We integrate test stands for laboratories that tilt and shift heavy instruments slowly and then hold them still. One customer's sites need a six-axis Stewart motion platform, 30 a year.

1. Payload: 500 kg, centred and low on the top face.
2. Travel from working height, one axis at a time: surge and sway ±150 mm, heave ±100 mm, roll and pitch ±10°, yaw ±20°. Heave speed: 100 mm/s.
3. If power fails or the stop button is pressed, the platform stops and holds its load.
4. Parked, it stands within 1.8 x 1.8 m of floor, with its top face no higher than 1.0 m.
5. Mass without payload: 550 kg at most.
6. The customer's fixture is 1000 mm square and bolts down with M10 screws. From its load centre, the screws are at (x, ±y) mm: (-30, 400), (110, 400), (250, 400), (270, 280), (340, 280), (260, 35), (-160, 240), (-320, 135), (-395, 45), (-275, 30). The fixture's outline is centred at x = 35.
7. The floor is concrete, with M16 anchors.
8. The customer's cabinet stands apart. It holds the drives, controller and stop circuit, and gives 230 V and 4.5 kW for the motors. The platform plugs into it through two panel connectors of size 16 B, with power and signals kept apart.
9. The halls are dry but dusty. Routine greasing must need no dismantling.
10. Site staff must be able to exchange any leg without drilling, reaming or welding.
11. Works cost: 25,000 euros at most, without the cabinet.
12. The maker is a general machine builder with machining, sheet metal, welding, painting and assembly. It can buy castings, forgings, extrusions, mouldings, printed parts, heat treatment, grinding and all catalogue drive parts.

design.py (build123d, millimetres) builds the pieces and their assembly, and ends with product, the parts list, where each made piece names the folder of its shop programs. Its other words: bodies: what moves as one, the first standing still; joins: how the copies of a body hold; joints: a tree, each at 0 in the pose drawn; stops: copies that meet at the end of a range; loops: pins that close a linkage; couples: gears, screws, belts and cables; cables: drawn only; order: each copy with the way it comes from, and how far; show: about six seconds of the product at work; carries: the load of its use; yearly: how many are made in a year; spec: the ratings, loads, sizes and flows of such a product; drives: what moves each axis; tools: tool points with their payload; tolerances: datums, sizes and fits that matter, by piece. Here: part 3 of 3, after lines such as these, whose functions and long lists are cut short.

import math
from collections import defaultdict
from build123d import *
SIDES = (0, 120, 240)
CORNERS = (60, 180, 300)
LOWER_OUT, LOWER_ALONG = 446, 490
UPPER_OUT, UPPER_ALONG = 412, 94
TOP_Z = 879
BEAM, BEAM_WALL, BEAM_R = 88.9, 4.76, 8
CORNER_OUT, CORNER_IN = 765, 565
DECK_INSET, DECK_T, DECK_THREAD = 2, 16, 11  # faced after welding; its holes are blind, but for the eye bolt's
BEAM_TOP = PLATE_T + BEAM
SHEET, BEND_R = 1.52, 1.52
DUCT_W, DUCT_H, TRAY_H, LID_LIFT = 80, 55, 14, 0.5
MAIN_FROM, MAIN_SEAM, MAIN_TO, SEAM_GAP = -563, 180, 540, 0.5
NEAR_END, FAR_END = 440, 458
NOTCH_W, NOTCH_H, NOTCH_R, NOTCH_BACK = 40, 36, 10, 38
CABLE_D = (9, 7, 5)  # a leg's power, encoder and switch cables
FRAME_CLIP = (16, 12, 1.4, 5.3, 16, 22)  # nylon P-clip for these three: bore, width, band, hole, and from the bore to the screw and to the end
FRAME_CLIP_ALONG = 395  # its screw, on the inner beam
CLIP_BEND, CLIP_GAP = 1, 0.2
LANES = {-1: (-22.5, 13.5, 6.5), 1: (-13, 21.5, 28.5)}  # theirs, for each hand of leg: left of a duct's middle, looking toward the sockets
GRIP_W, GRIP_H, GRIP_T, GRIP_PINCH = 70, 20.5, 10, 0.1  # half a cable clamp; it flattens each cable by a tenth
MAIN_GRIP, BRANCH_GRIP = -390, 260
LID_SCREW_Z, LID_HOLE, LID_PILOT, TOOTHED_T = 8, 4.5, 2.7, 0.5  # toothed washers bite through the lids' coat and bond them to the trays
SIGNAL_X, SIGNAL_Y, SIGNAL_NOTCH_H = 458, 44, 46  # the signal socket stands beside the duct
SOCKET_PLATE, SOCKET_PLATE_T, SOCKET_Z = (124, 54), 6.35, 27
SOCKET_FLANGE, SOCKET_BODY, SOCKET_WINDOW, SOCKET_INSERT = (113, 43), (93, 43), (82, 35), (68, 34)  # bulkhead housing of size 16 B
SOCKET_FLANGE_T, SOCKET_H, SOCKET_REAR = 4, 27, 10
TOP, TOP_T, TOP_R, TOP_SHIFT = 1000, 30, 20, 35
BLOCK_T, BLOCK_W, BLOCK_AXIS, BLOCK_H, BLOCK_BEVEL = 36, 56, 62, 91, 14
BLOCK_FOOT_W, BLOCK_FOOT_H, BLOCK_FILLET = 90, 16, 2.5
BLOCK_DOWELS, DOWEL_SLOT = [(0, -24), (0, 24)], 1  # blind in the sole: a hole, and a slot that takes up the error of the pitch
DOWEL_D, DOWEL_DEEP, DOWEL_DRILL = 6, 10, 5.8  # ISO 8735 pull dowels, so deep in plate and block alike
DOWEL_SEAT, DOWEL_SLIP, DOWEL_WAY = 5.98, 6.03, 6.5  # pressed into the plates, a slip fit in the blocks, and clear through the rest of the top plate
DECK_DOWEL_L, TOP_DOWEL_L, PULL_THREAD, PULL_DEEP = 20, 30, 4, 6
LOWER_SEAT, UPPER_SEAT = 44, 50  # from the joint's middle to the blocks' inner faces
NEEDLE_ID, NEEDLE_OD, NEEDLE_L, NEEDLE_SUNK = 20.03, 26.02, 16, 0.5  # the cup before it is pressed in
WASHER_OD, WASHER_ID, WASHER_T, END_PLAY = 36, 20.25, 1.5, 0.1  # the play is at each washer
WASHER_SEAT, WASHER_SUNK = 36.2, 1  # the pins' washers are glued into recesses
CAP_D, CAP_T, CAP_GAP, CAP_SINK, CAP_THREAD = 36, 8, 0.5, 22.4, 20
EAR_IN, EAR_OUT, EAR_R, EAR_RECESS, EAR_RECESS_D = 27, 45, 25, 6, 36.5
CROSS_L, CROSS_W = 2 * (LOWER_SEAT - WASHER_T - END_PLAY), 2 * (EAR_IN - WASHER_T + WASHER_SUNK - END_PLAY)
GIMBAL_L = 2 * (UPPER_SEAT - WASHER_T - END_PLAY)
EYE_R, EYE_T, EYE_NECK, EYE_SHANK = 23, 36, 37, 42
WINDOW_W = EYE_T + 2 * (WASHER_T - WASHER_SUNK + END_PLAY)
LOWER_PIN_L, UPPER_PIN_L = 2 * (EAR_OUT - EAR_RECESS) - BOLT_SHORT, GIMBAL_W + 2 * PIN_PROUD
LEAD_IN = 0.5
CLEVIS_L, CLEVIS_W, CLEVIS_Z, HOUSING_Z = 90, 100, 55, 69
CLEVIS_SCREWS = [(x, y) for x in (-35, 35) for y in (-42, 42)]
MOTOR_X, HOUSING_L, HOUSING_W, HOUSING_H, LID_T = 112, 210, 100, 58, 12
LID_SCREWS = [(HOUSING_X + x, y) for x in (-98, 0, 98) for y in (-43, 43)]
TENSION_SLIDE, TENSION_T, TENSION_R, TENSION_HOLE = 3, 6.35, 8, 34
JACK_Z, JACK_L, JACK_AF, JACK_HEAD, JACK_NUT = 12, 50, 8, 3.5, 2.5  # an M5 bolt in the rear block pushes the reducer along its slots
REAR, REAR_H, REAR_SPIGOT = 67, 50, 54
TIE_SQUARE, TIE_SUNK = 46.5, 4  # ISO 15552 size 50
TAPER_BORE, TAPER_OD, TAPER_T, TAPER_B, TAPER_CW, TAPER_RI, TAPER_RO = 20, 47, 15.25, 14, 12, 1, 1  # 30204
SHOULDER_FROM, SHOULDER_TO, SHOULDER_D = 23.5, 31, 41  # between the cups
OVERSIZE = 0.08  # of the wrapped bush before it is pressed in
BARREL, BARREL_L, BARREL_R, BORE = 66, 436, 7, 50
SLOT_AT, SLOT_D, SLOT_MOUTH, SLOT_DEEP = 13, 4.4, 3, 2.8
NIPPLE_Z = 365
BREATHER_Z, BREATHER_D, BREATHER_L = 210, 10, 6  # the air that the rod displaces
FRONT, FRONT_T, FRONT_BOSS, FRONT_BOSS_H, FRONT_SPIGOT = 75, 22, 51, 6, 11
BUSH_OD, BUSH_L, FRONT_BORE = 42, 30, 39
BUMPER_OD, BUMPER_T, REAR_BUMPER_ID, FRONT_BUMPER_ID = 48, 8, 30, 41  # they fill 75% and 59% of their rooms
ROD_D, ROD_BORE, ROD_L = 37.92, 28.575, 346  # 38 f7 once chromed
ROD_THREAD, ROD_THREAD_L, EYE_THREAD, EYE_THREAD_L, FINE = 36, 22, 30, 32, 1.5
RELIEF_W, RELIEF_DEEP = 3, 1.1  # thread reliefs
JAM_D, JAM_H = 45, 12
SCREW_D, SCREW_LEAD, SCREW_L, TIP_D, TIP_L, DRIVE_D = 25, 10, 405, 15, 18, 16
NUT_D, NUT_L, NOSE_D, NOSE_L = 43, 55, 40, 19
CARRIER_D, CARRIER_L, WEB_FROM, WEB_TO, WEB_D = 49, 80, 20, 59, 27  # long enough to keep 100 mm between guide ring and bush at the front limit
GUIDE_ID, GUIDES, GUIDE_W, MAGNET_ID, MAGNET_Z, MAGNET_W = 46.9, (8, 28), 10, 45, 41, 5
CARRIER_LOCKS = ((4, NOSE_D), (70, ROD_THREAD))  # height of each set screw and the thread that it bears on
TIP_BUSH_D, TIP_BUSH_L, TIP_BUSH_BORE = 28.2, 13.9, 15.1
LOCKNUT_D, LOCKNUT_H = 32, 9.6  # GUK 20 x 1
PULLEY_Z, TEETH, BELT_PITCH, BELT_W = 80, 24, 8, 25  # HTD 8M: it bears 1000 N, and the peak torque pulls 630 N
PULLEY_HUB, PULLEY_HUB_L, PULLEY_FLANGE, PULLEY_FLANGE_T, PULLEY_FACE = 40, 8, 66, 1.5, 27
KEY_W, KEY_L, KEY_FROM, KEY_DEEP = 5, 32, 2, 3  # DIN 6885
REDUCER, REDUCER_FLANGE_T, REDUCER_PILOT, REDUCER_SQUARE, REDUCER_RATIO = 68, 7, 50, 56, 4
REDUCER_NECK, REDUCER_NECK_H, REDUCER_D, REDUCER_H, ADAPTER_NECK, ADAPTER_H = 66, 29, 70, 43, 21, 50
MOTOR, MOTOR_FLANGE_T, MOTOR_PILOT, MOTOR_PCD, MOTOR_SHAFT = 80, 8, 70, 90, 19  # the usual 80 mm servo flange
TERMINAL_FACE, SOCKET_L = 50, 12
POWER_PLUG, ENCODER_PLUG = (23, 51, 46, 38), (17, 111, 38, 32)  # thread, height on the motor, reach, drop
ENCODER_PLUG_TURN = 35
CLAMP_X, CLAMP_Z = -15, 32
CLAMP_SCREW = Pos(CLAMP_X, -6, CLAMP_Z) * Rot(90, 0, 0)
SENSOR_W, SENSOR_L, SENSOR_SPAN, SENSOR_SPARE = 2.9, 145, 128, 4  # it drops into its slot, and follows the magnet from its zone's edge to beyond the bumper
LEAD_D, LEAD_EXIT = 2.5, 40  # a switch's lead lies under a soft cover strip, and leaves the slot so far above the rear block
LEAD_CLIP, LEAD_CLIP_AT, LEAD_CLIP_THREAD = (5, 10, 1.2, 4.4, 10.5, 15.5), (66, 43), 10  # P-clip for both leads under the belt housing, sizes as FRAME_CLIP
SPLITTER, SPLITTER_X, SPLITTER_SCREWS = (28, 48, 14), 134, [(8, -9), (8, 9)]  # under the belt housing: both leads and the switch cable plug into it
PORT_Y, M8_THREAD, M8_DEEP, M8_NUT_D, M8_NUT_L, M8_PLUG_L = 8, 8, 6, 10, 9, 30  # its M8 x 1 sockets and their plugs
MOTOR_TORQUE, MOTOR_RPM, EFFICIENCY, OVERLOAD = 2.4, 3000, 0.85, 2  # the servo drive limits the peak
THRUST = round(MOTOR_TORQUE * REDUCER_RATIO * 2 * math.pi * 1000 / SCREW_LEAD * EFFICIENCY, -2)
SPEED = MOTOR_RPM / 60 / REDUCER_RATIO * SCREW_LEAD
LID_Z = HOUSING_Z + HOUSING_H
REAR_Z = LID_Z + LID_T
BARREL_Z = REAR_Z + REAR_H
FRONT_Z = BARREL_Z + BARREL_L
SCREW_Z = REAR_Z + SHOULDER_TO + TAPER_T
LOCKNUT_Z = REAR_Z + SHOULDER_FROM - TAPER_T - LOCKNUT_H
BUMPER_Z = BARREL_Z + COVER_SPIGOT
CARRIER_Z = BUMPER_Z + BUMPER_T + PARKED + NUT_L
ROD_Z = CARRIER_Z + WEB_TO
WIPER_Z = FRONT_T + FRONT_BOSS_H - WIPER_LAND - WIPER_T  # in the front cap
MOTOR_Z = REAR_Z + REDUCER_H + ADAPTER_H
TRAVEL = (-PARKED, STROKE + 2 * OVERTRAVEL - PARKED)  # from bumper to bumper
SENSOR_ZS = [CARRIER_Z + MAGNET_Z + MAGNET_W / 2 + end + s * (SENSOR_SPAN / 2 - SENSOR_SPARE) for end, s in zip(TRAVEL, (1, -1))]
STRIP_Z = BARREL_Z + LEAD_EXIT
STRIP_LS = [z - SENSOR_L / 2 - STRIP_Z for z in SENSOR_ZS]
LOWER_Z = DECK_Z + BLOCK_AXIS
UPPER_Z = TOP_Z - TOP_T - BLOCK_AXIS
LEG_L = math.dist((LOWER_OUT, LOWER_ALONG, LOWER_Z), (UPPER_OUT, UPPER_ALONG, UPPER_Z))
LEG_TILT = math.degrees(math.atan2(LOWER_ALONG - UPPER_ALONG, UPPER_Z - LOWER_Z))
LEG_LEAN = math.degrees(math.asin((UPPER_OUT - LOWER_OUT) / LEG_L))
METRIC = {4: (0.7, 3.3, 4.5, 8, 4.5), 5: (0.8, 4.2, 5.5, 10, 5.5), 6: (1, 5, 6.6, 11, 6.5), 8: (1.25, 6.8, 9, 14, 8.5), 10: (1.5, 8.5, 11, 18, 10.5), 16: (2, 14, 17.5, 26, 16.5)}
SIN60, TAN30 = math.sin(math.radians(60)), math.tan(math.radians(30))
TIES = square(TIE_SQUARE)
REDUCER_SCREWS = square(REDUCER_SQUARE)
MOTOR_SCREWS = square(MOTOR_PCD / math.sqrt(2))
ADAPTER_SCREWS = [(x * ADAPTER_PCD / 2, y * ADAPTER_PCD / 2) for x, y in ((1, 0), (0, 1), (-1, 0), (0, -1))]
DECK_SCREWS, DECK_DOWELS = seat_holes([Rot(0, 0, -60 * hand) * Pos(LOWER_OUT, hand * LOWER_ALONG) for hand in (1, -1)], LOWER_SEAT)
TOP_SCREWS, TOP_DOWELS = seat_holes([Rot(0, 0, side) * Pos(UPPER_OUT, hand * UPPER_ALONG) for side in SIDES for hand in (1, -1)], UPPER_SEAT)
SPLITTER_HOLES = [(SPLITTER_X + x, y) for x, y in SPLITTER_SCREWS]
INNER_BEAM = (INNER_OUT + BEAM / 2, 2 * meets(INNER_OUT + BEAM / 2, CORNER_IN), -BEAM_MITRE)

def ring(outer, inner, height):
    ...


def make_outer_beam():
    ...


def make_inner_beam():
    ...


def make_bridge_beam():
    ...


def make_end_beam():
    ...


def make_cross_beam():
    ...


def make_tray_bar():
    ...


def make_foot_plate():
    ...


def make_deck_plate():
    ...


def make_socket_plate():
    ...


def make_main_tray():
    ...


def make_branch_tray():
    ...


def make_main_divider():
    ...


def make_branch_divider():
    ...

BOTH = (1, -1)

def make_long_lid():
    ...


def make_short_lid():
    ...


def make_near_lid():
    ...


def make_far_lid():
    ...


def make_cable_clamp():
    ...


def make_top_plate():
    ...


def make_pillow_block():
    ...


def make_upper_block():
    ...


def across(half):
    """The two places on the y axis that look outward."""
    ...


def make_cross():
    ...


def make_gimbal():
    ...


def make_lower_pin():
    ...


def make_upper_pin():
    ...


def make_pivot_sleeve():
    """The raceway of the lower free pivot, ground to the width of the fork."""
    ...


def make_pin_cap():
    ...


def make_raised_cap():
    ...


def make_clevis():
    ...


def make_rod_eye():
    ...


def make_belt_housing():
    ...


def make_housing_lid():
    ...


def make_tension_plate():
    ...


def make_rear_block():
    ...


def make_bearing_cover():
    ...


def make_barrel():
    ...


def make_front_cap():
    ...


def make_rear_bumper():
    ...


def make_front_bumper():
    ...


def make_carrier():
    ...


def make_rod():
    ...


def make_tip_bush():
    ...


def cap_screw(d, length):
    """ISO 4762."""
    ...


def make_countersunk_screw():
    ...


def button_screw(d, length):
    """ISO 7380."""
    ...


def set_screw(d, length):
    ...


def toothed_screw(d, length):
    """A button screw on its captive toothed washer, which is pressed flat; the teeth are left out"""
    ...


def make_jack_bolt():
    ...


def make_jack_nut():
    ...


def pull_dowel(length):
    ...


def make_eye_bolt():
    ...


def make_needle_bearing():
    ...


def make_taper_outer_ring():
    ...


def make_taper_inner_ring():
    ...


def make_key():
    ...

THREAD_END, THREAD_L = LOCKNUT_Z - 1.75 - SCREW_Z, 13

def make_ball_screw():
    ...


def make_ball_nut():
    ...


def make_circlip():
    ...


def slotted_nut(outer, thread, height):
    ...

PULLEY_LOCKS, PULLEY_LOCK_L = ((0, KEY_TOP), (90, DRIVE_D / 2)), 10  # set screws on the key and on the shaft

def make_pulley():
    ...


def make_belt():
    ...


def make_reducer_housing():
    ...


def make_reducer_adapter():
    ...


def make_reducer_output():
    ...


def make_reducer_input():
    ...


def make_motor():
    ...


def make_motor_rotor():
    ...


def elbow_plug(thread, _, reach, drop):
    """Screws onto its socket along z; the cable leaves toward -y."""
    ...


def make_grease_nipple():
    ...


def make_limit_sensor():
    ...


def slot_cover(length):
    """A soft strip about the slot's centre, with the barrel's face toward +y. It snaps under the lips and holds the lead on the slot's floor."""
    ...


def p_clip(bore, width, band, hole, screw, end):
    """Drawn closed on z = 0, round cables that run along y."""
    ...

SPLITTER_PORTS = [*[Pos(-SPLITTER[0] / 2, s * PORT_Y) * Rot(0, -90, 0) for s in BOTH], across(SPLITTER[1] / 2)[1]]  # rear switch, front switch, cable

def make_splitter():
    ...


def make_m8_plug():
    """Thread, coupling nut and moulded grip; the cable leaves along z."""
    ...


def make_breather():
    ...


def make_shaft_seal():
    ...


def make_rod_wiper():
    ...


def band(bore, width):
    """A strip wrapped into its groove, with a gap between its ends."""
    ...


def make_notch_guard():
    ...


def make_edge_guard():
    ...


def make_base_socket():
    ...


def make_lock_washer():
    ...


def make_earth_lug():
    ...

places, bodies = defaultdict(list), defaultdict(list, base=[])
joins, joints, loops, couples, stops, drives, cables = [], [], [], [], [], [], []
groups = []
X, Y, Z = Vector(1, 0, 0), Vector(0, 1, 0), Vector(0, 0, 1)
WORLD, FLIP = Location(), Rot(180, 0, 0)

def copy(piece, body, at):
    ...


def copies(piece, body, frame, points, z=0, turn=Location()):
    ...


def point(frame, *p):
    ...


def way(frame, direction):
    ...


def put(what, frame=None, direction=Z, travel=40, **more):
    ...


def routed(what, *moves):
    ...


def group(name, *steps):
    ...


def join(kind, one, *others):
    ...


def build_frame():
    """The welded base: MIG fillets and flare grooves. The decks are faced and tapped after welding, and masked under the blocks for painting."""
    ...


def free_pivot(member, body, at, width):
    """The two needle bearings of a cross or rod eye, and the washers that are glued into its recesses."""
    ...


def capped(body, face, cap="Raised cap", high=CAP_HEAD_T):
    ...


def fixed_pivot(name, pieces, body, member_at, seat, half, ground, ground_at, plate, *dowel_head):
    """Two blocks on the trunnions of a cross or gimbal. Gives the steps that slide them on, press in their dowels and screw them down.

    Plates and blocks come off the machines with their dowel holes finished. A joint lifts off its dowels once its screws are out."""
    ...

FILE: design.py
def build_leg(n, side, hand, deck, top):
    foot = Rot(0, 0, side) * Pos(LOWER_OUT, hand * LOWER_ALONG, LOWER_Z)
    head = Rot(0, 0, side) * Pos(UPPER_OUT, hand * UPPER_ALONG, UPPER_Z)
    cross_at, gimbal_at = foot * Rot(hand * LEG_TILT, 0, 0), head * Rot(hand * LEG_TILT, 0, 0)
    leg = cross_at * Rot(0, LEG_LEAN, 0)
    at = lambda z, x=0: leg * Pos(x, 0, z)
    up, down = lambda what, travel=40: put(what, leg, Z, travel), lambda what, travel=40: put(what, leg, -Z, travel)
    CROSS, BARREL_, ROD_, GIMBAL, SCREW, PULLEY, ROTOR = (f"{b} {n}" for b in ("cross", "barrel", "rod", "gimbal", "screw", "pulley", "rotor"))

    # lower joint
    cross = copy("Cross", CROSS, cross_at)
    steps, deck_dowels, lower_fastening = fixed_pivot(f"lower {n}", ("Pillow block", "Foot screw, thread lock", "Deck dowel"), CROSS, cross_at, LOWER_SEAT, CROSS_L / 2, "base", foot, deck, DECK_DOWEL_L - DOWEL_DEEP)
    sleeve = copy("Pivot sleeve", BARREL_, leg * across(0)[0])
    lower = group(f"lower joint {n}", put(cross), *free_pivot(cross, CROSS, cross_at, CROSS_W), put(sleeve, leg, Y, 60), *steps)
    head_side, far_side = across(EAR_OUT - EAR_RECESS)[::hand]
    bolt = group(f"lower pin {n}", put(copy("Lower pin", BARREL_, leg * head_side * Pos(0, 0, -LOWER_PIN_L / 2))), *capped(BARREL_, leg * head_side, "Pin cap", CAP_T))

    # ball screw in its bearings
    block = copy("Rear block", BARREL_, at(REAR_Z))
    screw, nut = copy("Ball screw", SCREW, at(SCREW_Z)), copy("Ball nut", ROD_, at(CARRIER_Z))
    thrust = []
    for seat in at(REAR_Z + SHOULDER_TO), at(REAR_Z + SHOULDER_FROM) * FLIP:
        cup, cone = copy("Taper bearing cup", BARREL_, seat), copy("Taper bearing cone", SCREW, seat)
        join("press", cup, block)
        join("press", cone, screw)
        thrust.append(put([cup, cone], seat))
    cover, rear_bumper = copy("Bearing cover", BARREL_, at(BARREL_Z)), copy("Rear bumper", BARREL_, at(BUMPER_Z))
    join("glue", rear_bumper, cover)
    carrier = copy("Carrier", ROD_, at(CARRIER_Z))
    magnet = copy("Magnet ring", ROD_, at(CARRIER_Z + MAGNET_Z))
    join("glue", magnet, carrier)
    piston = group(f"carrier {n}", put(carrier), put(magnet, in_place="wound"), *[put(copy("Guide ring", ROD_, at(CARRIER_Z + z)), in_place="wound") for z in GUIDES])
    # Ball nut and rod are screwed home in the carrier with thread lock, and locked by these set screws: they react the ball screw's torque.
    locks = [copy("Carrier set screw, thread lock", ROD_, at(CARRIER_Z + z, d / 2 + 4) * Rot(0, 90, 0)) for z, d in CARRIER_LOCKS]
    rod, barrel, lid = copy("Rod", ROD_, at(ROD_Z)), copy("Barrel", BARREL_, at(BARREL_Z)), copy("Housing lid", BARREL_, at(LID_Z))
    seal, clip = copy("Shaft seal", BARREL_, at(LID_Z + LEAD_IN)), copy("Circlip", SCREW, at(SCREW_Z + SCREW_L + TIP_BUSH_L + 0.15))
    join("press", seal, lid)
    join("snap", clip, screw)

    # position switches, on the side that the leg leans to, with the covers, clip and plugs of their leads
    in_slot = lambda x, z: leg * Pos(x, -hand * (BARREL / 2 - SLOT_DEEP), z) * Rot(0, 0, 90 + 90 * hand)
    slots = (-SLOT_AT, SLOT_AT)
    sensors = [copy("Limit sensor", BARREL_, in_slot(x, z)) for x, z in zip(slots, SENSOR_ZS)]
    strips = [copy(name, BARREL_, in_slot(x, STRIP_Z)) for x, name in zip(slots, ("Short slot cover", "Long slot cover"))]
    for sensor, strip in zip(sensors, strips):
        join("clamp", sensor, barrel)
        join("snap", strip, barrel)
    splitter_at = at(HOUSING_Z - SPLITTER[2] / 2, SPLITTER_X) * Rot(90 - 90 * hand, 0, 0)
    ports = [splitter_at * port for port in SPLITTER_PORTS]
    clip_at = leg * Pos(LEAD_CLIP_AT[0], -hand * LEAD_CLIP_AT[1], HOUSING_Z) * FLIP
    wiring = [down(copy("Splitter", BARREL_, splitter_at), 20), down(copies("Splitter screw", BARREL_, leg, SPLITTER_HOLES, HOUSING_Z - SPLITTER[2], FLIP), 25),
              *[put(copy("Lead plug", BARREL_, port), port, Z, 10) for port in ports[:2]],
              down(copy("Lead clip", BARREL_, clip_at), 15), down(copy("Lead clip screw", BARREL_, clip_at * Pos(LEAD_CLIP[4], 0, 2 * LEAD_CLIP[2] + CLIP_GAP)), 15)]

    # front cap
    cap, bush, front_bumper = copy("Front cap", BARREL_, at(FRONT_Z)), copy("Rod bush", BARREL_, at(FRONT_Z - FRONT_SPIGOT)), copy("Front bumper", BARREL_, at(FRONT_Z - FRONT_SPIGOT - BUMPER_T))
    wiper = copy("Rod wiper", BARREL_, at(FRONT_Z + WIPER_Z))
    join("press", cap, bush)
    join("glue", front_bumper, cap)
    front = group(f"front cap {n}", put(cap), down(bush), up(wiper), down(front_bumper))  # the wiper is folded to enter its groove

    # reducer, motor and belt
    motor_at = at(MOTOR_Z, MOTOR_X) * Rot(0, 0, 90 + 90 * hand)
    output, sun = copy("Reducer output", PULLEY, at(REAR_Z, MOTOR_X)), copy("Reducer input", ROTOR, at(REAR_Z + REDUCER_H, MOTOR_X))
    reducer, adapter_at = [copy("Reducer housing", BARREL_, at(REAR_Z, MOTOR_X)), output, sun], at(REAR_Z + REDUCER_H, MOTOR_X)
    jack_at = lambda x: at(REAR_Z + JACK_Z, x) * Rot(0, 90, 0)
    jack = group(f"jack {n}", put(copy("Jack bolt", BARREL_, jack_at(MOTOR_X - REDUCER_NECK / 2 - JACK_HEAD))), put(copy("Jack nut", BARREL_, jack_at(REAR / 2)), leg, -X, 15))
    motor, rotor = copy("Servo motor", BARREL_, motor_at), copy("Motor rotor", ROTOR, motor_at)
    join("clamp", sun, rotor)
    shafts = (SCREW, 0, screw), (PULLEY, MOTOR_X, output)
    pulleys = [copy("Pulley", body, at(PULLEY_Z, x)) for body, x, _ in shafts]
    keys = [copy("Key", body, at(PULLEY_Z + KEY_FROM + KEY_L / 2, x) * Pos(0, DRIVE_D / 2 - KEY_DEEP, 0)) for body, x, _ in shafts]
    grubs = []
    for body, x, _ in shafts:
        for turn, radius in PULLEY_LOCKS:
            head_at = at(PULLEY_Z + PULLEY_HUB_L / 2, x) * Rot(0, 0, turn) * across(radius + PULLEY_LOCK_L)[0]
            grubs.append(put(copy("Pulley set screw, thread lock", body, head_at), head_at, Z, 15))
    for key, (_, _, shaft) in zip(keys, shafts):
        join("press", key, shaft)
    belt = copy("Timing belt", BARREL_, at(PULLEY_Z + PULLEY_HUB_L + PULLEY_FLANGE_T + PULLEY_FACE / 2))
    plug_places = [motor_at * Pos(0, TERMINAL_FACE, z) * Rot(-90, 0, 0) * Rot(0, 0, 180 + turn) for (_, z, _, _), turn in ((POWER_PLUG, 0), (ENCODER_PLUG, -hand * ENCODER_PLUG_TURN))]

    # upper joint
    eye, gimbal = copy("Rod eye", ROD_, at(LEG_L)), copy("Gimbal", GIMBAL, gimbal_at)
    pin = copy("Upper pin", GIMBAL, gimbal_at * across(0)[0])
    join("press", pin, gimbal)
    # The rod is held by its flats while the eye is screwed in with thread lock and the lock nut is jammed.
    rod_end = group(f"rod end {n}", put(eye), *free_pivot(eye, ROD_, at(LEG_L), EYE_T), up(gimbal, 50), put(pin, leg, Y, 70),
                    *[s for face in across(UPPER_PIN_L / 2) for s in capped(GIMBAL, gimbal_at * face)], down(copy("Rod lock nut", ROD_, at(ROD_Z + ROD_L)), 55))
    upper = fixed_pivot(f"upper {n}", ("Upper block", "Block screw, thread lock", "Top dowel"), GIMBAL, gimbal_at, UPPER_SEAT, GIMBAL_L / 2, "platform", head * FLIP, top, DOWEL_DEEP - TOP_DOWEL_L, FLIP)

    cylinder = group(
        f"leg {n}", put(block), *thrust, up(cover), up(rear_bumper), up([screw, nut], 130), down(copy("Screw lock nut", SCREW, at(LOCKNUT_Z)), 70),
        up(piston, 350), up(copy("Tip bush", SCREW, at(SCREW_Z + SCREW_L))), up(clip, 10), up(rod, 330), put(locks, leg, X, 10), up(barrel, 500), put(sensors, leg, -hand * Y, 10),
        put(copy("Grease nipple", BARREL_, at(NIPPLE_Z) * across(BARREL / 2)[1]), leg, -Y, 15), put(copy("Breather", BARREL_, at(BREATHER_Z, BARREL / 2) * Rot(0, 90, 0)), leg, X, 10),
        down(group(f"lid {n}", put(lid), down(seal)), 65), down(copies("Rear screw", BARREL_, leg, TIES, LID_Z + TIE_SUNK, FLIP), 90),
        up(front, 80), up(copies("Front screw, thread lock", BARREL_, leg, TIES, FRONT_Z + FRONT_T - METRIC[8][4])),
        put(jack, leg, X, 15), routed(reducer, way(leg, 0.45 * TENSION_SLIDE * X), way(leg, 70 * Z)), down(copy("Tension plate", BARREL_, at(LID_Z - TENSION_T, MOTOR_X)), 50),
        up(copies("Reducer screw", BARREL_, at(REAR_Z, MOTOR_X), REDUCER_SCREWS, REDUCER_FLANGE_T), 70),
        put(keys, leg, Y, 10), down(group(f"belt drive {n}", put(pulleys), put(belt, in_place="wound")), 45), *grubs,  # the endless belt is looped over both pulleys
        # The jack stretches the belt to 320 N a strand, and the reducer's screws are tightened with thread lock, before the adapter covers them.
        down(copy("Belt housing", BARREL_, at(HOUSING_Z)), 55), up(copies("Lid screw, thread lock", BARREL_, leg, LID_SCREWS, REAR_Z - METRIC[6][4]), 30),
        up(copy("Reducer adapter", BARREL_, adapter_at), 50), up(copies("Adapter screw, thread lock", BARREL_, adapter_at, ADAPTER_SCREWS, ADAPTER_NECK), 65),
        up([motor, rotor]), put(copy("Clamp screw", ROTOR, adapter_at * CLAMP_SCREW), leg, -Y, 55), up(copies("Motor screw", BARREL_, motor_at, MOTOR_SCREWS, MOTOR_FLANGE_T), 100),
        down(copy("Clevis", BARREL_, leg)), down(copies("Clevis screw, thread lock", BARREL_, leg, CLEVIS_SCREWS, CLEVIS_Z + METRIC[6][4], FLIP), 30), *wiring, up(rod_end))
    plugging = [put(copy(name, BARREL_, place), place, Z, 15) for name, place in zip(("Power plug", "Encoder plug", "Switch cable plug"), (*plug_places, ports[2]))]
    plugging.append(put(strips, leg, -hand * Y, 10))  # once the switches are set
    far, away = leg * far_side, way(foot, -150 * hand * Y)
    pinning = [up(cylinder, 60), put(bolt, leg, hand * Y, 95), routed(copy("Pin cap", BARREL_, far), way(far, 12 * Z), away),
               routed(copy("Cap screw, thread lock", BARREL_, far * Pos(0, 0, CAP_T)), way(far, 26 * Z), away)]

    hinge = lambda name, on, moves, frame, axis, **more: {"name": f"{name} {n}", "type": "hinge", "on": on, "moves": moves, "at": point(frame, 0, 0, 0), "axis": way(frame, axis), **more}
    # The rod turns freely in the barrel, which lengthens the leg by a lead a turn; the couple leaves that out
    # In every set of strokes that the limit and zone switches allow, with the run-on of a stop on the brakes, the pivots are 2.8 mm clear and no leg bears over 2.9 kN.
    joints.extend([
        hinge("lower fixed pivot", "base", CROSS, foot, X, range=[-35, 35]), hinge("lower free pivot", CROSS, BARREL_, leg, Y, range=[-29, 33]),
        {"name": f"leg {n}", "type": "turn-slide", "on": BARREL_, "moves": ROD_, "at": point(leg, 0, 0, FRONT_Z), "axis": way(leg, Z), "range": {"slide": list(TRAVEL), "turn": [-180, 180]}},
        hinge("upper free pivot", ROD_, GIMBAL, gimbal_at, Y, range=[-44, 39]),
        hinge("screw", BARREL_, SCREW, at(REAR_Z + REAR_H / 2), Z), hinge("pulley", BARREL_, PULLEY, at(REAR_Z, MOTOR_X), Z), hinge("rotor", BARREL_, ROTOR, motor_at, Z)])
    if n == 1:
        joints.append(hinge("upper fixed pivot", GIMBAL, "platform", head, X, range=[-50, 50]))
    else:
        loops.extend({"between": [GIMBAL, "platform"], "at": point(head, s * (UPPER_SEAT + NEEDLE_L / 2), 0, 0), "axis": way(head, X)} for s in (1, -1))  # the same pivot and range, as a pin in each bearing
    stops.extend([{"joint": f"leg {n}.slide", "at": TRAVEL[0], "between": [nut, rear_bumper]}, {"joint": f"leg {n}.slide", "at": TRAVEL[1], "between": [carrier, front_bumper]}])
    couples.extend([{"follows": f"screw {n}", "drive": f"leg {n}.slide", "ratio": -360 / SCREW_LEAD, "between": [screw, nut], "unit": True},
                    {"follows": f"pulley {n}", "drive": f"screw {n}", "between": pulleys[::-1], "belt": belt},
                    {"follows": f"rotor {n}", "drive": f"pulley {n}", "ratio": REDUCER_RATIO, "between": [sun, output], "unit": True}])
    drives.append({"joint": f"leg {n}.slide", "by": [motor, rotor], "rated": THRUST, "peak": OVERLOAD * THRUST, "speed": SPEED, "brake": True})

    corner = (side + 60 * hand) % 360
    for k, (place, (_, _, reach, drop)) in enumerate(zip(plug_places, (POWER_PLUG, ENCODER_PLUG))):
        lead = [[BARREL_, point(place, 0, -drop, reach), way(place, -Y)]]
        if k:  # past the power plug, then beside its cable
            lead.append([BARREL_, point(leg, MOTOR_X - 22, -hand * 94, MOTOR_Z + 20), way(leg, -Z)])
        cables.append({"d": CABLE_D[k], "finish": "black rubber", "through": lead + trunk(corner, hand, k)})
    cables.append({"d": CABLE_D[2], "finish": "black rubber", "through": [[BARREL_, point(ports[2], 0, 0, M8_PLUG_L), way(ports[2], Z)], *trunk(corner, hand, 2)]})
    floor, side, clipped = BARREL / 2 - SLOT_DEEP - (SLOT_D - LEAD_D) / 2, HOUSING_W / 2 + LEAD_D, HOUSING_Z - LEAD_CLIP[2] - LEAD_CLIP[0] / 2
    for x, z, port, s in zip(slots, SENSOR_ZS, ports, (-1, 1)):  # a switch's lead: down its slot, round the belt housing and through the clip, all on the barrel's body
        lane, bend = LEAD_CLIP_AT[0] + s * LEAD_D / 2, 5 * LEAD_D
        falling = (x, floor, z - SENSOR_L / 2), (x, floor, STRIP_Z), (x, REAR / 2 + LEAD_D, BARREL_Z), (s * LEAD_D, side, REAR_Z), (lane, HOUSING_W / 2 + bend, clipped + bend)
        lead = [[BARREL_, point(leg, u, -hand * v, w), way(leg, -Z)] for u, v, w in falling]
        lead += [[BARREL_, point(leg, lane, -hand * v, clipped), way(leg, hand * Y)] for v in (HOUSING_W / 2, LEAD_CLIP_AT[1] - LEAD_CLIP[1] / 2)]
        cables.append({"d": LEAD_D, "finish": "light grey plastic", "through": [*lead, [BARREL_, point(port, 0, 0, M8_PLUG_L), way(port, -Z)]]})
    return [*deck_dowels, put(lower, WORLD), *lower_fastening], pinning, [step for steps in upper for step in steps], plugging


# Each corner's cables: their height in the main duct and at the signal socket, their duct's end and its clamp
LAYERS = {180: (13, 20, -MAIN_FROM, -MAIN_GRIP), 300: (24, 29, NEAR_END, BRANCH_GRIP), 60: (35, 38, FAR_END, BRANCH_GRIP)}
BUNDLE = ((0, 20.5), (0, 29.5), (7, 29.5))  # each of a leg's cables in the notch: behind the power cable, and height; the signals cross over the power
ENTRY_Z, ENTRY_ANGLE, EXIT_ANGLE = SHEET + GRIP_H, 60, 70
CLIPPED = ((0, -3.5), (0, 4.5), (5.2, 1.3))  # and in the frame clip, about its middle
CLIP_SCREW_AT = point(Rot(0, 0, 60), INNER_BEAM[0], -FRAME_CLIP_ALONG, 0)
LOOP_X, LOOP_END = CLIP_SCREW_AT[0] + FRAME_CLIP[4], CLIP_SCREW_AT[1]  # a leg's cables hang free from its plugs to the frame clip, beside the deck's edge
BELLIES = ((0, 300, 14), (0, 295, 25), (20, 265, 20))  # the bottom of each loop: behind the clip, along the deck's edge, and height; each is about a fifth longer than its longest reach
LOOP_R, BESIDE = 50, 20  # the bend after the clip, and how far beside a duct the cables lie
SOCKET_BACK, SIGNAL_BACK = (start + SOCKET_PLATE_T - SOCKET_REAR for start in (MAIN_TO, SIGNAL_Y))


def trunk(corner, hand, k):
    """The way of a leg's cable k: along the deck's edge to the frame clip, through the notch and the clamp of its duct, and on to its socket."""
    layer, outlet, end, grip = LAYERS[corner]
    duct, floor = Rot(0, 0, corner) * Pos(0, 0, BEAM_TOP), Pos(0, 0, BEAM_TOP)
    lane, (behind, high), wall = LANES[hand][k], BUNDLE[k], DUCT_W / 2
    spot = lambda x, y, z, angle: [point(duct, x, -hand * y, z), way(duct * Rot(0, 0, -hand * angle), -X)]
    sweep = lambda across_, angle: across_ / math.tan(math.radians(angle / 2))  # how far a bend runs on while it goes so far across
    notch, edge, (back, along_, sag) = end - NOTCH_BACK + 4 - behind, LOOP_X - CLIPPED[k][0], BELLIES[k]
    run = [spot(LOOP_X - back, along_, sag, 90), *[spot(edge, LOOP_END + s * FRAME_CLIP[1] / 2, FRAME_CLIP[0] / 2 + FRAME_CLIP[2] + CLIPPED[k][1], 90) for s in BOTH]]
    if corner != 180:  # back along the side of the duct
        line = wall + BESIDE + behind
        run += [spot(edge - LOOP_R, line, high, 0), spot(notch + sweep(line - wall, ENTRY_ANGLE), line, high, 0)]
    run += [spot(notch, wall, high, ENTRY_ANGLE), spot(notch - sweep(wall - hand * lane, ENTRY_ANGLE), hand * lane, high, 0)]
    run += [spot(x, hand * lane, z, 0) for x, z in ((grip + GRIP_T, ENTRY_Z), (grip - GRIP_T, ENTRY_Z), (grip - 120, layer))]
    if corner != 180:  # round the inner corner of the junction, wide enough for every cable
        s = 1 if corner == 60 else -1
        ease = max(3.2 * d - wall + s * y for lanes in LANES.values() for y, d in zip(lanes, CABLE_D))
        for angle in (150, 210, 270):
            bend = floor * Pos((wall + ease) / TAN30, s * (wall + ease), layer) * Rot(0, 0, s * angle)
            run.append([point(bend, wall + ease - s * lane, 0, 0), way(bend, s * Y)])
    if k == 0:
        run.append([point(floor, SOCKET_BACK, lane, layer), [1, 0, 0]])
    else:
        start = SIGNAL_X - SOCKET_INSERT[0] / 2
        run += [[point(floor, x, lane, z), [1, 0, 0]] for x, z in ((start - 80, layer), (start, outlet))]
        run.append([point(floor, start + sweep(SIGNAL_BACK - lane, EXIT_ANGLE), SIGNAL_BACK, outlet), way(Rot(0, 0, EXIT_ANGLE), X)])
    return [["base", *p] for p in run]


LEGS = [(side, hand) for side in SIDES for hand in (-1, 1)]
frame_steps, closing_steps, deck_plates = build_frame()
top_plate = copy("Top plate", "platform", Pos(0, 0, TOP_Z - TOP_T))
legs = [build_leg(n, side, hand, deck_plates[CORNERS.index((side + 60 * hand) % 360)], top_plate) for n, (side, hand) in enumerate(LEGS, 1)]
# The top plate hangs in a hoist. One leg at a time is lifted off its prop, and its two blocks are slid onto the trunnions, dowelled from above and fastened.
# The cables are laid with their plugs, before the clamps and lids close
seating, pinning, hanging, plugging = ([step for leg in legs for step in leg[k]] for k in range(4))
order = [*groups, *frame_steps, *seating, *pinning, put(top_plate, WORLD), *hanging, *plugging, *closing_steps]


def strokes(x=0, y=0, z=160, roll=0, pitch=0, yaw=0):
    """The six strokes that put the top plate in this pose."""
    moved = Pos(x, y, TOP_Z + z) * Rot(roll, pitch, yaw) * Pos(0, 0, -TOP_Z)
    length = lambda side, hand: math.dist(point(Rot(0, 0, side), LOWER_OUT, hand * LOWER_ALONG, LOWER_Z), point(moved * Rot(0, 0, side), UPPER_OUT, hand * UPPER_ALONG, UPPER_Z))
    return {f"leg {n}.slide": round(length(*leg) - LEG_L, 1) for n, leg in enumerate(LEGS, 1)}


POSES = [strokes(z=0), strokes(), strokes(roll=12), strokes(pitch=12), strokes(yaw=18), strokes(x=120), strokes(y=120), strokes(z=270)]
show = [{"move": to, "seconds": math.ceil(10 * max(abs(to[leg] - was[leg]) for leg in to) / SPEED) / 10} for was, to in zip(POSES, POSES[1:])]


def made(material, finish, **more):
    return {"material": material, "finish": finish, **more}


def unit(name, material, finish, grams, *threads, **more):
    return {"bought": name, "material": material, "finish": finish, "grams": grams, **({"threads": list(threads)} if threads else {}), **more}


def thread(male, d, pitch, start, end):
    return {"male": male, "d": d, "pitch": pitch, "from": [0, 0, start] if isinstance(start, (int, float)) else start, "to": [0, 0, end] if isinstance(end, (int, float)) else end}


def washer_faces(width):
    """The two faces across y that set a free pivot's end play."""
    return {"features": [{"at": [(NEEDLE_OD + WASHER_OD) / 4, s * width / 2, 0], "place": WASHER_PLACE} for s in BOTH]}


def plate_limits(seat, holes, inward):
    """The dowel holes of a plate, from the face on which the blocks sit."""
    axes = [[x, y, seat[2] + inward * DOWEL_DEEP / 2] for x, y in holes]
    return {"datums": [seat, axes[0], axes[-1]], "features": [{"at": at, "size": "H7", "position": DOWEL_POSITION} for at in axes]}


WASHER_PLACE, BORE_POSITION = 0.03, 0.04  # a pair of blocks keeps its end play, and its needle bearings in line within about 1 mrad
DOWEL_POSITION = 0.1  # over a whole plate; the four holes of one joint are reamed in one set-up, and agree within 0.04
BLOCK_LIMITS = {"datums": [[0, 0, 0], [*BLOCK_DOWELS[0], DOWEL_DEEP / 2], [DOWEL_SLIP / 2, BLOCK_DOWELS[1][1], DOWEL_DEEP / 2]],
                "features": [{"at": [(NEEDLE_L - BLOCK_T) / 2, 0, BLOCK_AXIS], "size": "H7", "position": BORE_POSITION}, {"at": [-BLOCK_T / 2, 0, BLOCK_FOOT_H], "place": WASHER_PLACE}]}
TOLERANCES = {"Deck plate": plate_limits([CORNER_OUT - BEAM, 0, DECK_T], DECK_DOWELS, -1), "Top plate": plate_limits([0, 0, 0], TOP_DOWELS, 1),
              "Pillow block": BLOCK_LIMITS, "Upper block": BLOCK_LIMITS, "Clevis": washer_faces(2 * EAR_IN), "Cross": washer_faces(CROSS_W - 2 * WASHER_SUNK),
              "Gimbal": washer_faces(WINDOW_W), "Rod eye": washer_faces(EYE_T - 2 * WASHER_SUNK)}
FRAME = made("mild steel S235", "black paint")
DUCT = made("steel DC01", "#b4bcc0 paint")
PAINTED = made("aluminium 6061-T6", "#bdbdb2 paint")
MOTOR_NAME = "AC servo motor 80 mm, 750 W, 230 V, 2.4 N m, 3000 rpm, with 24 V brake 3.2 N m and absolute encoder"
REDUCER_NAME = f"planetary reducer, size 70, ratio {REDUCER_RATIO}, 16 mm keyed shaft, 30 N m, for a bolt-on motor adapter"
SCREW_NAME = "ball screw 25 x 10 with screw-in nut M40x1.5, grease port in its nose, ends machined, 29 kN"
TAPER_NAME = "taper roller bearing 30204, 20 x 47 x 15.25"

MADE = {
    **{name: FRAME for name in ("Foot plate", "Deck plate", "Outer beam", "Inner beam", "End beam", "Bridge beam", "Cross beam", "Tray bar", "Socket plate")},
    **{name: DUCT for name in ("Main tray", "Branch tray", "Long lid", "Short lid", "Near lid", "Far lid")},
    **{name: PAINTED for name in ("Clevis", "Belt housing", "Housing lid", "Rear block", "Front cap")},
    **{name: made("galvanised steel DX51D", "zinc steel") for name in ("Main divider", "Branch divider")},
    "Top plate": made("aluminium 6061-T6", "aluminium"),
    "Pillow block": made("steel C45", "blackened steel"),
    "Upper block": made("steel C45", "blackened steel"),
    "Pivot sleeve": made("bearing steel 100Cr6", "ground steel"),
    "Cross": made("case-hardening steel 16MnCr5", "grey steel"),
    "Gimbal": made("case-hardening steel 16MnCr5", "blackened steel"),
    "Lower pin": made("case-hardening steel 16MnCr5", "ground steel"),
    "Upper pin": made("case-hardening steel 16MnCr5", "ground steel"),
    **{name: made("free-cutting steel 11SMnPb30", "blackened steel") for name in ("Pin cap", "Raised cap")},
    "Rod eye": made("steel C45", "nickel", threads=[thread(True, EYE_THREAD, FINE, -EYE_NECK - EYE_SHANK, -EYE_NECK - RELIEF_W)]),
    "Tension plate": made("mild steel S235", "zinc steel"),
    "Bearing cover": made("aluminium 7075-T6", "aluminium"),
    "Barrel": made("aluminium 6063-T6", "aluminium"),
    "Carrier": made("aluminium 7075-T6", "aluminium", threads=[thread(False, NOSE_D, FINE, 0, WEB_FROM - RELIEF_W), thread(False, ROD_THREAD, FINE, WEB_TO + RELIEF_W, CARRIER_L)]),
    "Rod": made("steel C45", "chrome", threads=[thread(True, ROD_THREAD, FINE, 0, ROD_THREAD_L), thread(False, EYE_THREAD, FINE, ROD_L - EYE_THREAD_L, ROD_L)]),
    "Cable clamp": made("acetal (POM)", "black plastic"),
    "Tip bush": made("acetal (POM)", "white plastic"),
    "Rear bumper": made("TPU", "#c8902c plastic"),
    "Front bumper": made("TPU", "#c8902c plastic"),
}
BOUGHT = {
    **{name: {"bought": size, "finish": "blackened steel"} for name, size in {
        "Block screw, thread lock": "ISO4762 M8x30", "Front screw, thread lock": "ISO4762 M8x30", "Rear screw": "ISO4762 M8x80", "Lid screw, thread lock": "ISO4762 M6x20", "Clevis screw, thread lock": "ISO4762 M6x20", "Reducer screw": "ISO4762 M5x25",
        "Motor screw": "ISO4762 M5x25", "Cap screw, thread lock": "ISO10642 M10x25", "Clamp screw": "ISO4762 M5x16", "Carrier set screw, thread lock": "ISO4026 M4x4", "Pulley set screw, thread lock": "ISO4026 M5x10", "Cable clamp screw": "ISO4762 M5x50",
        "Foot screw, thread lock": "ISO4762 M8x25", "Adapter screw, thread lock": "ISO4762 M4x30", "Splitter screw": "ISO4762 M4x20", "Lead clip screw": "ISO7380 M4x10", "Frame clip screw": "ISO7380 M5x10"}.items()},
    "Jack bolt": {"bought": f"ISO4017 M5x{JACK_L}"},
    "Jack nut": {"bought": "ISO4035 M5"},
    **{name: unit("button screw M5x10 with captive toothed washer DIN 6798 A", "steel", "zinc steel", 2.6, thread(True, 5, 0.8, TOOTHED_T - 10, 0)) for name in ("Tray screw", "Bonding screw")},
    "Earth screw": {"bought": "ISO7380 M5x10"},
    "Socket screw": {"bought": "ISO7380 M4x10"},
    "Duct screw": unit("tapping screw ST3.5x6.5, blunt point F, with captive toothed washer DIN 6798 A", "steel", "zinc steel", 1.1, thread(True, 3.5, -1.3, TOOTHED_T - 6.5, 0)),
    **{name: unit(f"pull dowel ISO 8735 {DOWEL_D} m6 x {length}, hardened, M4 thread, air flat", "hardened steel", "ground steel", grams, thread(False, PULL_THREAD, 0.7, -PULL_DEEP, 0))
       for name, length, grams in (("Deck dowel", DECK_DOWEL_L, 3.7), ("Top dowel", TOP_DOWEL_L, 5.9))},
    "Eye bolt": unit("eye bolt DIN580 M16, 700 kg, steel C15E, zinc-plated", "forged steel C15E", "zinc steel", 273, thread(True, 16, 2, -27, 0)),
    "Needle bearing": unit("drawn cup needle bearing HK2016-2RS, 20 x 26 x 16, sealed both sides, greased for life", "bearing steel 100Cr6", "bright steel", 19),
    "Thrust washer": unit("composite thrust washer 20 x 36 x 1.5", "steel-backed bronze and PTFE", "bronze", 8),
    "Taper bearing cup": unit(TAPER_NAME, "bearing steel 100Cr6", "ground steel", 42),
    "Taper bearing cone": unit(TAPER_NAME, "bearing steel 100Cr6", "ground steel", 82),
    "Ball screw": unit(SCREW_NAME, "bearing steel", "bright steel", 1600, thread(True, TAPER_BORE, 1, THREAD_END, THREAD_END + THREAD_L)),
    "Ball nut": unit(SCREW_NAME, "bearing steel", "grey steel", 480, thread(True, NOSE_D, FINE, 0, NOSE_L)),
    "Screw lock nut": unit("self-locking ring nut GUK M20x1, 32 x 9.6, nylon insert", "steel", "zinc steel", 27, thread(False, TAPER_BORE, 1, 0, LOCKNUT_H)),
    "Rod lock nut": unit("precision lock nut ZM30, M30x1.5, 45 x 12", "steel", "blackened steel", 80, thread(False, EYE_THREAD, FINE, 0, JAM_H)),
    "Circlip": unit("shaft circlip DIN 471 15 x 1", "spring steel", "blackened steel", 0.7, flexible=True),
    "Shaft seal": unit("rotary shaft seal 16 x 30 x 7, type A, nbr", "rubber NBR", "black rubber", 7.8),
    "Rod bush": unit("wrapped composite bush 38 x 42 x 30", "steel-backed bronze and PTFE", "bronze", 57),
    "Rod wiper": unit("rod wiper DH 38 x 46 x 5/6.5, NBR", "rubber NBR", "black rubber", 6),
    "Guide ring": unit("PTFE guide strip 9.7 x 1.5, cut to length", "PTFE", "#6b4a2b plastic", 6, flexible=True),
    "Magnet ring": unit("self-adhesive neodymium rubber magnet strip 5 x 1.5, cut to length", "rubber", "black rubber", 5),
    "Limit sensor": unit("magnetic position switch, drop-in for a 4 mm C-slot, with clamp screws, 128 mm span, 24 V, two taught normally closed outputs (limit and zone)", "PA6", "black plastic", 9),
    **{name: unit("slot cover strip for a 4 mm C-slot, TPE, cut to length", "TPE", "#8a8d90 plastic", grams) for name, grams in (("Short slot cover", 0.6), ("Long slot cover", 2))},
    "Splitter": unit("passive M8 splitter box, two 4-pole sockets to one 6-pole socket, 30 V, IP67", "TPU and brass", "black plastic", 30,
                     *[thread(False, M8_THREAD, 1, point(port, 0, 0, -M8_DEEP - 1), point(port, 0, 0, 0)) for port in SPLITTER_PORTS]),
    **{name: unit(f"keyed M8 plug, {poles} poles, straight, moulded onto its cable with a strain relief, 30 V 1.5 A", "brass", "black plastic", 6, thread(True, M8_THREAD, 1, -M8_DEEP, 0))
       for name, poles in (("Lead plug", 4), ("Switch cable plug", 6))},
    "Lead clip": unit("nylon P-clip 5 mm, 10 wide, M4, black", "PA6", "black plastic", 0.6, flexible=True),
    "Frame clip": unit("nylon P-clip 16 mm, 12 wide, M5, black", "PA6", "black plastic", 1.6, flexible=True),
    "Grease nipple": unit("grease nipple M6, DIN 71412 A, straight", "brass", "brass", 3.1, thread(True, 6, 1, -5.5, 0)),
    "Breather": unit("flush breather plug M10x1, sintered bronze", "bronze", "bronze", 3, thread(True, BREATHER_D, 1, -BREATHER_L, 0)),
    **{name: unit("self-adhesive grommet strip for 1.6 mm sheet, cut to length", "PE", "black plastic", grams, flexible=True) for name, grams in (("Notch guard", 0.8), ("Edge guard", 0.4))},
    "Pulley": unit("timing pulley HTD 8M, 24 teeth, 25 mm belt, bore 16, keyway", "aluminium 6061", "aluminium", 220,
                   *[thread(False, 5, 0.8, *[point(Rot(0, 0, turn), 0, r, PULLEY_HUB_L / 2) for r in (radius, PULLEY_HUB / 2)]) for turn, radius in PULLEY_LOCKS]),
    "Key": unit("parallel key DIN6885 A 5 x 5 x 32, steel C45", "steel C45", "bright steel", 6),
    "Timing belt": unit("timing belt HTD 8M, 8 mm pitch, 25 wide, endless, 416 long, 52 teeth", "rubber", "black rubber", 58, flexible=True),
    "Reducer housing": unit(REDUCER_NAME, "steel", "#d9d3a8 paint", 750, *[thread(False, 4, 0.7, [x, y, REDUCER_H - 12], [x, y, REDUCER_H]) for x, y in ADAPTER_SCREWS]),
    "Reducer adapter": unit("bolt-on motor adapter, size 70, for an 80 mm servo flange with 70 pilot", "aluminium", "#26262a paint", 480, *[thread(False, 5, 0.8, [x, y, ADAPTER_H - 20], [x, y, ADAPTER_H]) for x, y in MOTOR_SCREWS]),
    "Reducer output": unit(REDUCER_NAME, "steel", "bright steel", 480),
    "Reducer input": unit(REDUCER_NAME, "steel", "bright steel", 200, thread(False, 5, 0.8, [CLAMP_X, 0.75, CLAMP_Z], [CLAMP_X, 14, CLAMP_Z])),
    "Servo motor": unit(MOTOR_NAME, "aluminium", "#1c1c1f paint", 2500, *[thread(True, d, 1, [0, TERMINAL_FACE, z], [0, TERMINAL_FACE + SOCKET_L, z]) for d, z, _, _ in (POWER_PLUG, ENCODER_PLUG)]),
    "Motor rotor": unit(MOTOR_NAME, "steel", "bright steel", 900),
    "Power plug": unit("keyed elbow plug M23, 6 poles, screened, motor power and brake, 16 A", "zinc", "#18181a paint", 95, thread(False, POWER_PLUG[0], 1, 0, SOCKET_L)),
    "Encoder plug": unit("keyed elbow plug M17, 7 poles, screened, encoder", "zinc", "#18181a paint", 55, thread(False, ENCODER_PLUG[0], 1, 0, SOCKET_L)),
    "Base socket": unit("heavy-duty EMC panel socket, size 16 B, keyed, 40 crimp contacts 10 A 250 V and earth, with screen clamps", "aluminium", "dark grey paint", 260),
    "Signal socket": unit("heavy-duty EMC panel socket, size 16 B, keyed, 72 crimp contacts, for 5 V and 24 V signals, with screen clamps", "aluminium", "dark grey paint", 260),
    "Earth lock washer": unit("spring lock washer M5, DIN 127 B, 5.1 x 9.2 x 1.2", "zinc steel", "zinc steel", 0.4),
    "Earth lug": unit("ring terminal M5, 2.5 mm2", "copper", "tin", 1.5),
}

if __name__ == "__main__":
    def every(name, piece):
        return [at * piece for at in places[name]]

    assembly = Compound(children=[
        *every("Foot plate", make_foot_plate()),  # Foot plate
        *every("Deck plate", make_deck_plate()),  # Deck plate
        *every("Outer beam", make_outer_beam()),  # Outer beam
        *every("Inner beam", make_inner_beam()),  # Inner beam
        *every("End beam", make_end_beam()),  # End beam
        *every("Bridge beam", make_bridge_beam()),  # Bridge beam
        *every("Cross beam", make_cross_beam()),  # Cross beam
        *every("Tray bar", make_tray_bar()),  # Tray bar
        *every("Socket plate", make_socket_plate()),  # Socket plate
        *every("Main tray", make_main_tray()),  # Main tray
        *every("Branch tray", make_branch_tray()),  # Branch tray
        *every("Main divider", make_main_divider()),  # Main divider
        *every("Branch divider", make_branch_divider()),  # Branch divider
        *every("Long lid", make_long_lid()),  # Long lid
        *every("Short lid", make_short_lid()),  # Short lid
        *every("Near lid", make_near_lid()),  # Near lid
        *every("Far lid", make_far_lid()),  # Far lid
        *every("Top plate", make_top_plate()),  # Top plate
        *every("Pillow block", make_pillow_block()),  # Pillow block
        *every("Upper block", make_upper_block()),  # Upper block
        *every("Cross", make_cross()),  # Cross
        *every("Gimbal", make_gimbal()),  # Gimbal
        *every("Lower pin", make_lower_pin()),  # Lower pin
        *every("Upper pin", make_upper_pin()),  # Upper pin
        *every("Pivot sleeve", make_pivot_sleeve()),  # Pivot sleeve
        *every("Pin cap", make_pin_cap()),  # Pin cap
        *every("Raised cap", make_raised_cap()),  # Raised cap
        *every("Clevis", make_clevis()),  # Clevis
        *every("Rod eye", make_rod_eye()),  # Rod eye
        *every("Belt housing", make_belt_housing()),  # Belt housing
        *every("Housing lid", make_housing_lid()),  # Housing lid
        *every("Tension plate", make_tension_plate()),  # Tension plate
        *every("Rear block", make_rear_block()),  # Rear block
        *every("Bearing cover", make_bearing_cover()),  # Bearing cover
        *every("Barrel", make_barrel()),  # Barrel
        *every("Front cap", make_front_cap()),  # Front cap
        *every("Rear bumper", make_rear_bumper()),  # Rear bumper
        *every("Front bumper", make_front_bumper()),  # Front bumper
        *every("Carrier", make_carrier()),  # Carrier
        *every("Rod", make_rod()),  # Rod
        *every("Cable clamp", make_cable_clamp()),  # Cable clamp
        *every("Tip bush", make_tip_bush()),  # Tip bush
        *every("Eye bolt", make_eye_bolt()),  # Eye bolt
        *every("Deck dowel", pull_dowel(DECK_DOWEL_L)),  # Deck dowel
        *every("Top dowel", pull_dowel(TOP_DOWEL_L)),  # Top dowel
        *every("Needle bearing", make_needle_bearing()),  # Needle bearing
        *every("Ball screw", make_ball_screw()),  # Ball screw
        *every("Ball nut", make_ball_nut()),  # Ball nut
        *every("Circlip", make_circlip()),  # Circlip
        *every("Pulley", make_pulley()),  # Pulley
        *every("Key", make_key()),  # Key
        *every("Reducer housing", make_reducer_housing()),  # Reducer housing
        *every("Reducer adapter", make_reducer_adapter()),  # Reducer adapter
        *every("Reducer output", make_reducer_output()),  # Reducer output
        *every("Reducer input", make_reducer_input()),  # Reducer input
        *every("Motor rotor", make_motor_rotor()),  # Motor rotor
        *every("Grease nipple", make_grease_nipple()),  # Grease nipple
        *every("Limit sensor", make_limit_sensor()),  # Limit sensor
        *every("Short slot cover", slot_cover(STRIP_LS[0])),  # Short slot cover
        *every("Long slot cover", slot_cover(STRIP_LS[1])),  # Long slot cover
        *every("Splitter", make_splitter()),  # Splitter
        *every("Lead plug", make_m8_plug()),  # Lead plug
        *every("Switch cable plug", make_m8_plug()),  # Switch cable plug
        *every("Lead clip", p_clip(*LEAD_CLIP)),  # Lead clip
        *every("Frame clip", p_clip(*FRAME_CLIP)),  # Frame clip
        *every("Breather", make_breather()),  # Breather
        *every("Notch guard", make_notch_guard()),  # Notch guard
        *every("Edge guard", make_edge_guard()),  # Edge guard
        *every("Base socket", make_base_socket()),  # Base socket
        *every("Signal socket", make_base_socket()),  # Signal socket
        *every("Earth lug", make_earth_lug()),  # Earth lug
        *every("Earth lock washer", make_lock_washer()),  # Earth lock washer
        *every("Servo motor", make_motor()),  # Servo motor
        *every("Timing belt", make_belt()),  # Timing belt
        *every("Taper bearing cup", make_taper_outer_ring()),  # Taper bearing cup
        *every("Taper bearing cone", make_taper_inner_ring()),  # Taper bearing cone
        *every("Power plug", elbow_plug(*POWER_PLUG)),  # Power plug
        *every("Encoder plug", elbow_plug(*ENCODER_PLUG)),  # Encoder plug
        *every("Thrust washer", ring(WASHER_OD, WASHER_ID, WASHER_T)),  # Thrust washer
        *every("Shaft seal", make_shaft_seal()),  # Shaft seal
        *every("Rod bush", ring(BUSH_OD + OVERSIZE, 38.01, BUSH_L)),  # Rod bush
        *every("Rod wiper", make_rod_wiper()),  # Rod wiper
        *every("Guide ring", band(GUIDE_ID, GUIDE_W - 0.3)),  # Guide ring
        *every("Magnet ring", band(MAGNET_ID + 0.04, MAGNET_W)),  # Magnet ring
        *every("Screw lock nut", slotted_nut(LOCKNUT_D, TAPER_BORE, LOCKNUT_H)),  # Screw lock nut
        *every("Rod lock nut", slotted_nut(JAM_D, EYE_THREAD, JAM_H)),  # Rod lock nut
        *every("Block screw, thread lock", cap_screw(8, 30)),  # Block screw, thread lock
        *every("Foot screw, thread lock", cap_screw(8, 25)),  # Foot screw, thread lock
        *every("Adapter screw, thread lock", cap_screw(4, 30)),  # Adapter screw, thread lock
        *every("Jack bolt", make_jack_bolt()),  # Jack bolt
        *every("Jack nut", make_jack_nut()),  # Jack nut
        *every("Front screw, thread lock", cap_screw(8, 30)),  # Front screw, thread lock
        *every("Rear screw", cap_screw(8, 80)),  # Rear screw
        *every("Lid screw, thread lock", cap_screw(6, 20)),  # Lid screw, thread lock
        *every("Clevis screw, thread lock", cap_screw(6, 20)),  # Clevis screw, thread lock
        *every("Reducer screw", cap_screw(5, 25)),  # Reducer screw
        *every("Motor screw", cap_screw(5, 25)),  # Motor screw
        *every("Clamp screw", cap_screw(5, 16)),  # Clamp screw
        *every("Cap screw, thread lock", make_countersunk_screw()),  # Cap screw, thread lock
        *every("Carrier set screw, thread lock", set_screw(4, 4)),  # Carrier set screw, thread lock
        *every("Pulley set screw, thread lock", set_screw(5, PULLEY_LOCK_L)),  # Pulley set screw, thread lock
        *every("Tray screw", toothed_screw(5, 10)),  # Tray screw
        *every("Bonding screw", toothed_screw(5, 10)),  # Bonding screw
        *every("Splitter screw", cap_screw(4, 20)),  # Splitter screw
        *every("Lead clip screw", button_screw(4, 10)),  # Lead clip screw
        *every("Frame clip screw", button_screw(5, 10)),  # Frame clip screw
        *every("Earth screw", button_screw(5, 10)),  # Earth screw
        *every("Socket screw", button_screw(4, 10)),  # Socket screw
        *every("Cable clamp screw", cap_screw(5, 50)),  # Cable clamp screw
        *every("Duct screw", toothed_screw(3.5, 6.5)),  # Duct screw
    ])

# Supply, from the cabinet through two sockets. The cabinet holds the fuses, the encoders' batteries and the stop button, whose two-channel relay brakes the motors and then cuts the drives.
# Every drive's alarm and the twelve limit outputs lie in that circuit too, so that the six legs always stop together; all are closed at park.
# So does the zone interlock, apart from the motion controller: the six rear zone contacts in series (open below ZONE_LOW), in parallel with the six front ones in series (open above ZONE_HIGH).
# After a trip, a held key switch lets the legs creep back, and only away from the switch that is open.
# Base socket, 36 of 40 contacts, one core each; the six screens end in its clamps:
#   230 V three-phase from six servo drives, 4.5 A rated and 9 A peak each, with overload trip: motor n, by its 9 mm screened cable (4 x 0.75 + 2 x 0.5 mm2); 18 contacts
#   24 V, 3 A, switched by the drives' brake outputs: brake n, 0.45 A, by the same cable; 12 contacts
#   earth: motor n, by the same cable; 6 contacts. The socket's earth terminal takes the frame's lead; two bonding screws join each tray to the frame, and four toothed screws each lid to its tray
# Signal socket, 72 contacts, one core each; the six screens end in its clamps:
#   5 V, 0.2 A from each drive, and 3.6 V from its battery: absolute encoder n, by its 7 mm screened cable (supply, data and battery pairs); 36 contacts
#   24 V, 0.6 A: the two position switches of leg n, by their 2.5 mm leads to its splitter, and on by its 5 mm flexing cable (supply, two limit and two zone outputs) to the stop circuit; 36 contacts
product = {
    "name": "Six-axis Stewart motion platform",
    "yearly": 30,
    "pieces": {**{name: {"folder": name.lower().replace(" ", "_"), **data} for name, data in MADE.items()}, **BOUGHT},
    "bodies": dict(bodies),
    "joins": joins,
    "joints": joints,
    "loops": loops,
    "stops": stops,
    "couples": couples,
    "drives": drives,
    "cables": cables,
    "order": order,
    "tools": [{"on": top_plate, "at": [0, 0, TOP_Z], "payload_kg": 500}],
    "carries": [{"on": [top_plate], "newtons": 4900}],
    "show": show,
    "tolerances": TOLERANCES,
    "spec": {"grams": 450000, "volts": 230, "watts": 4500},
}
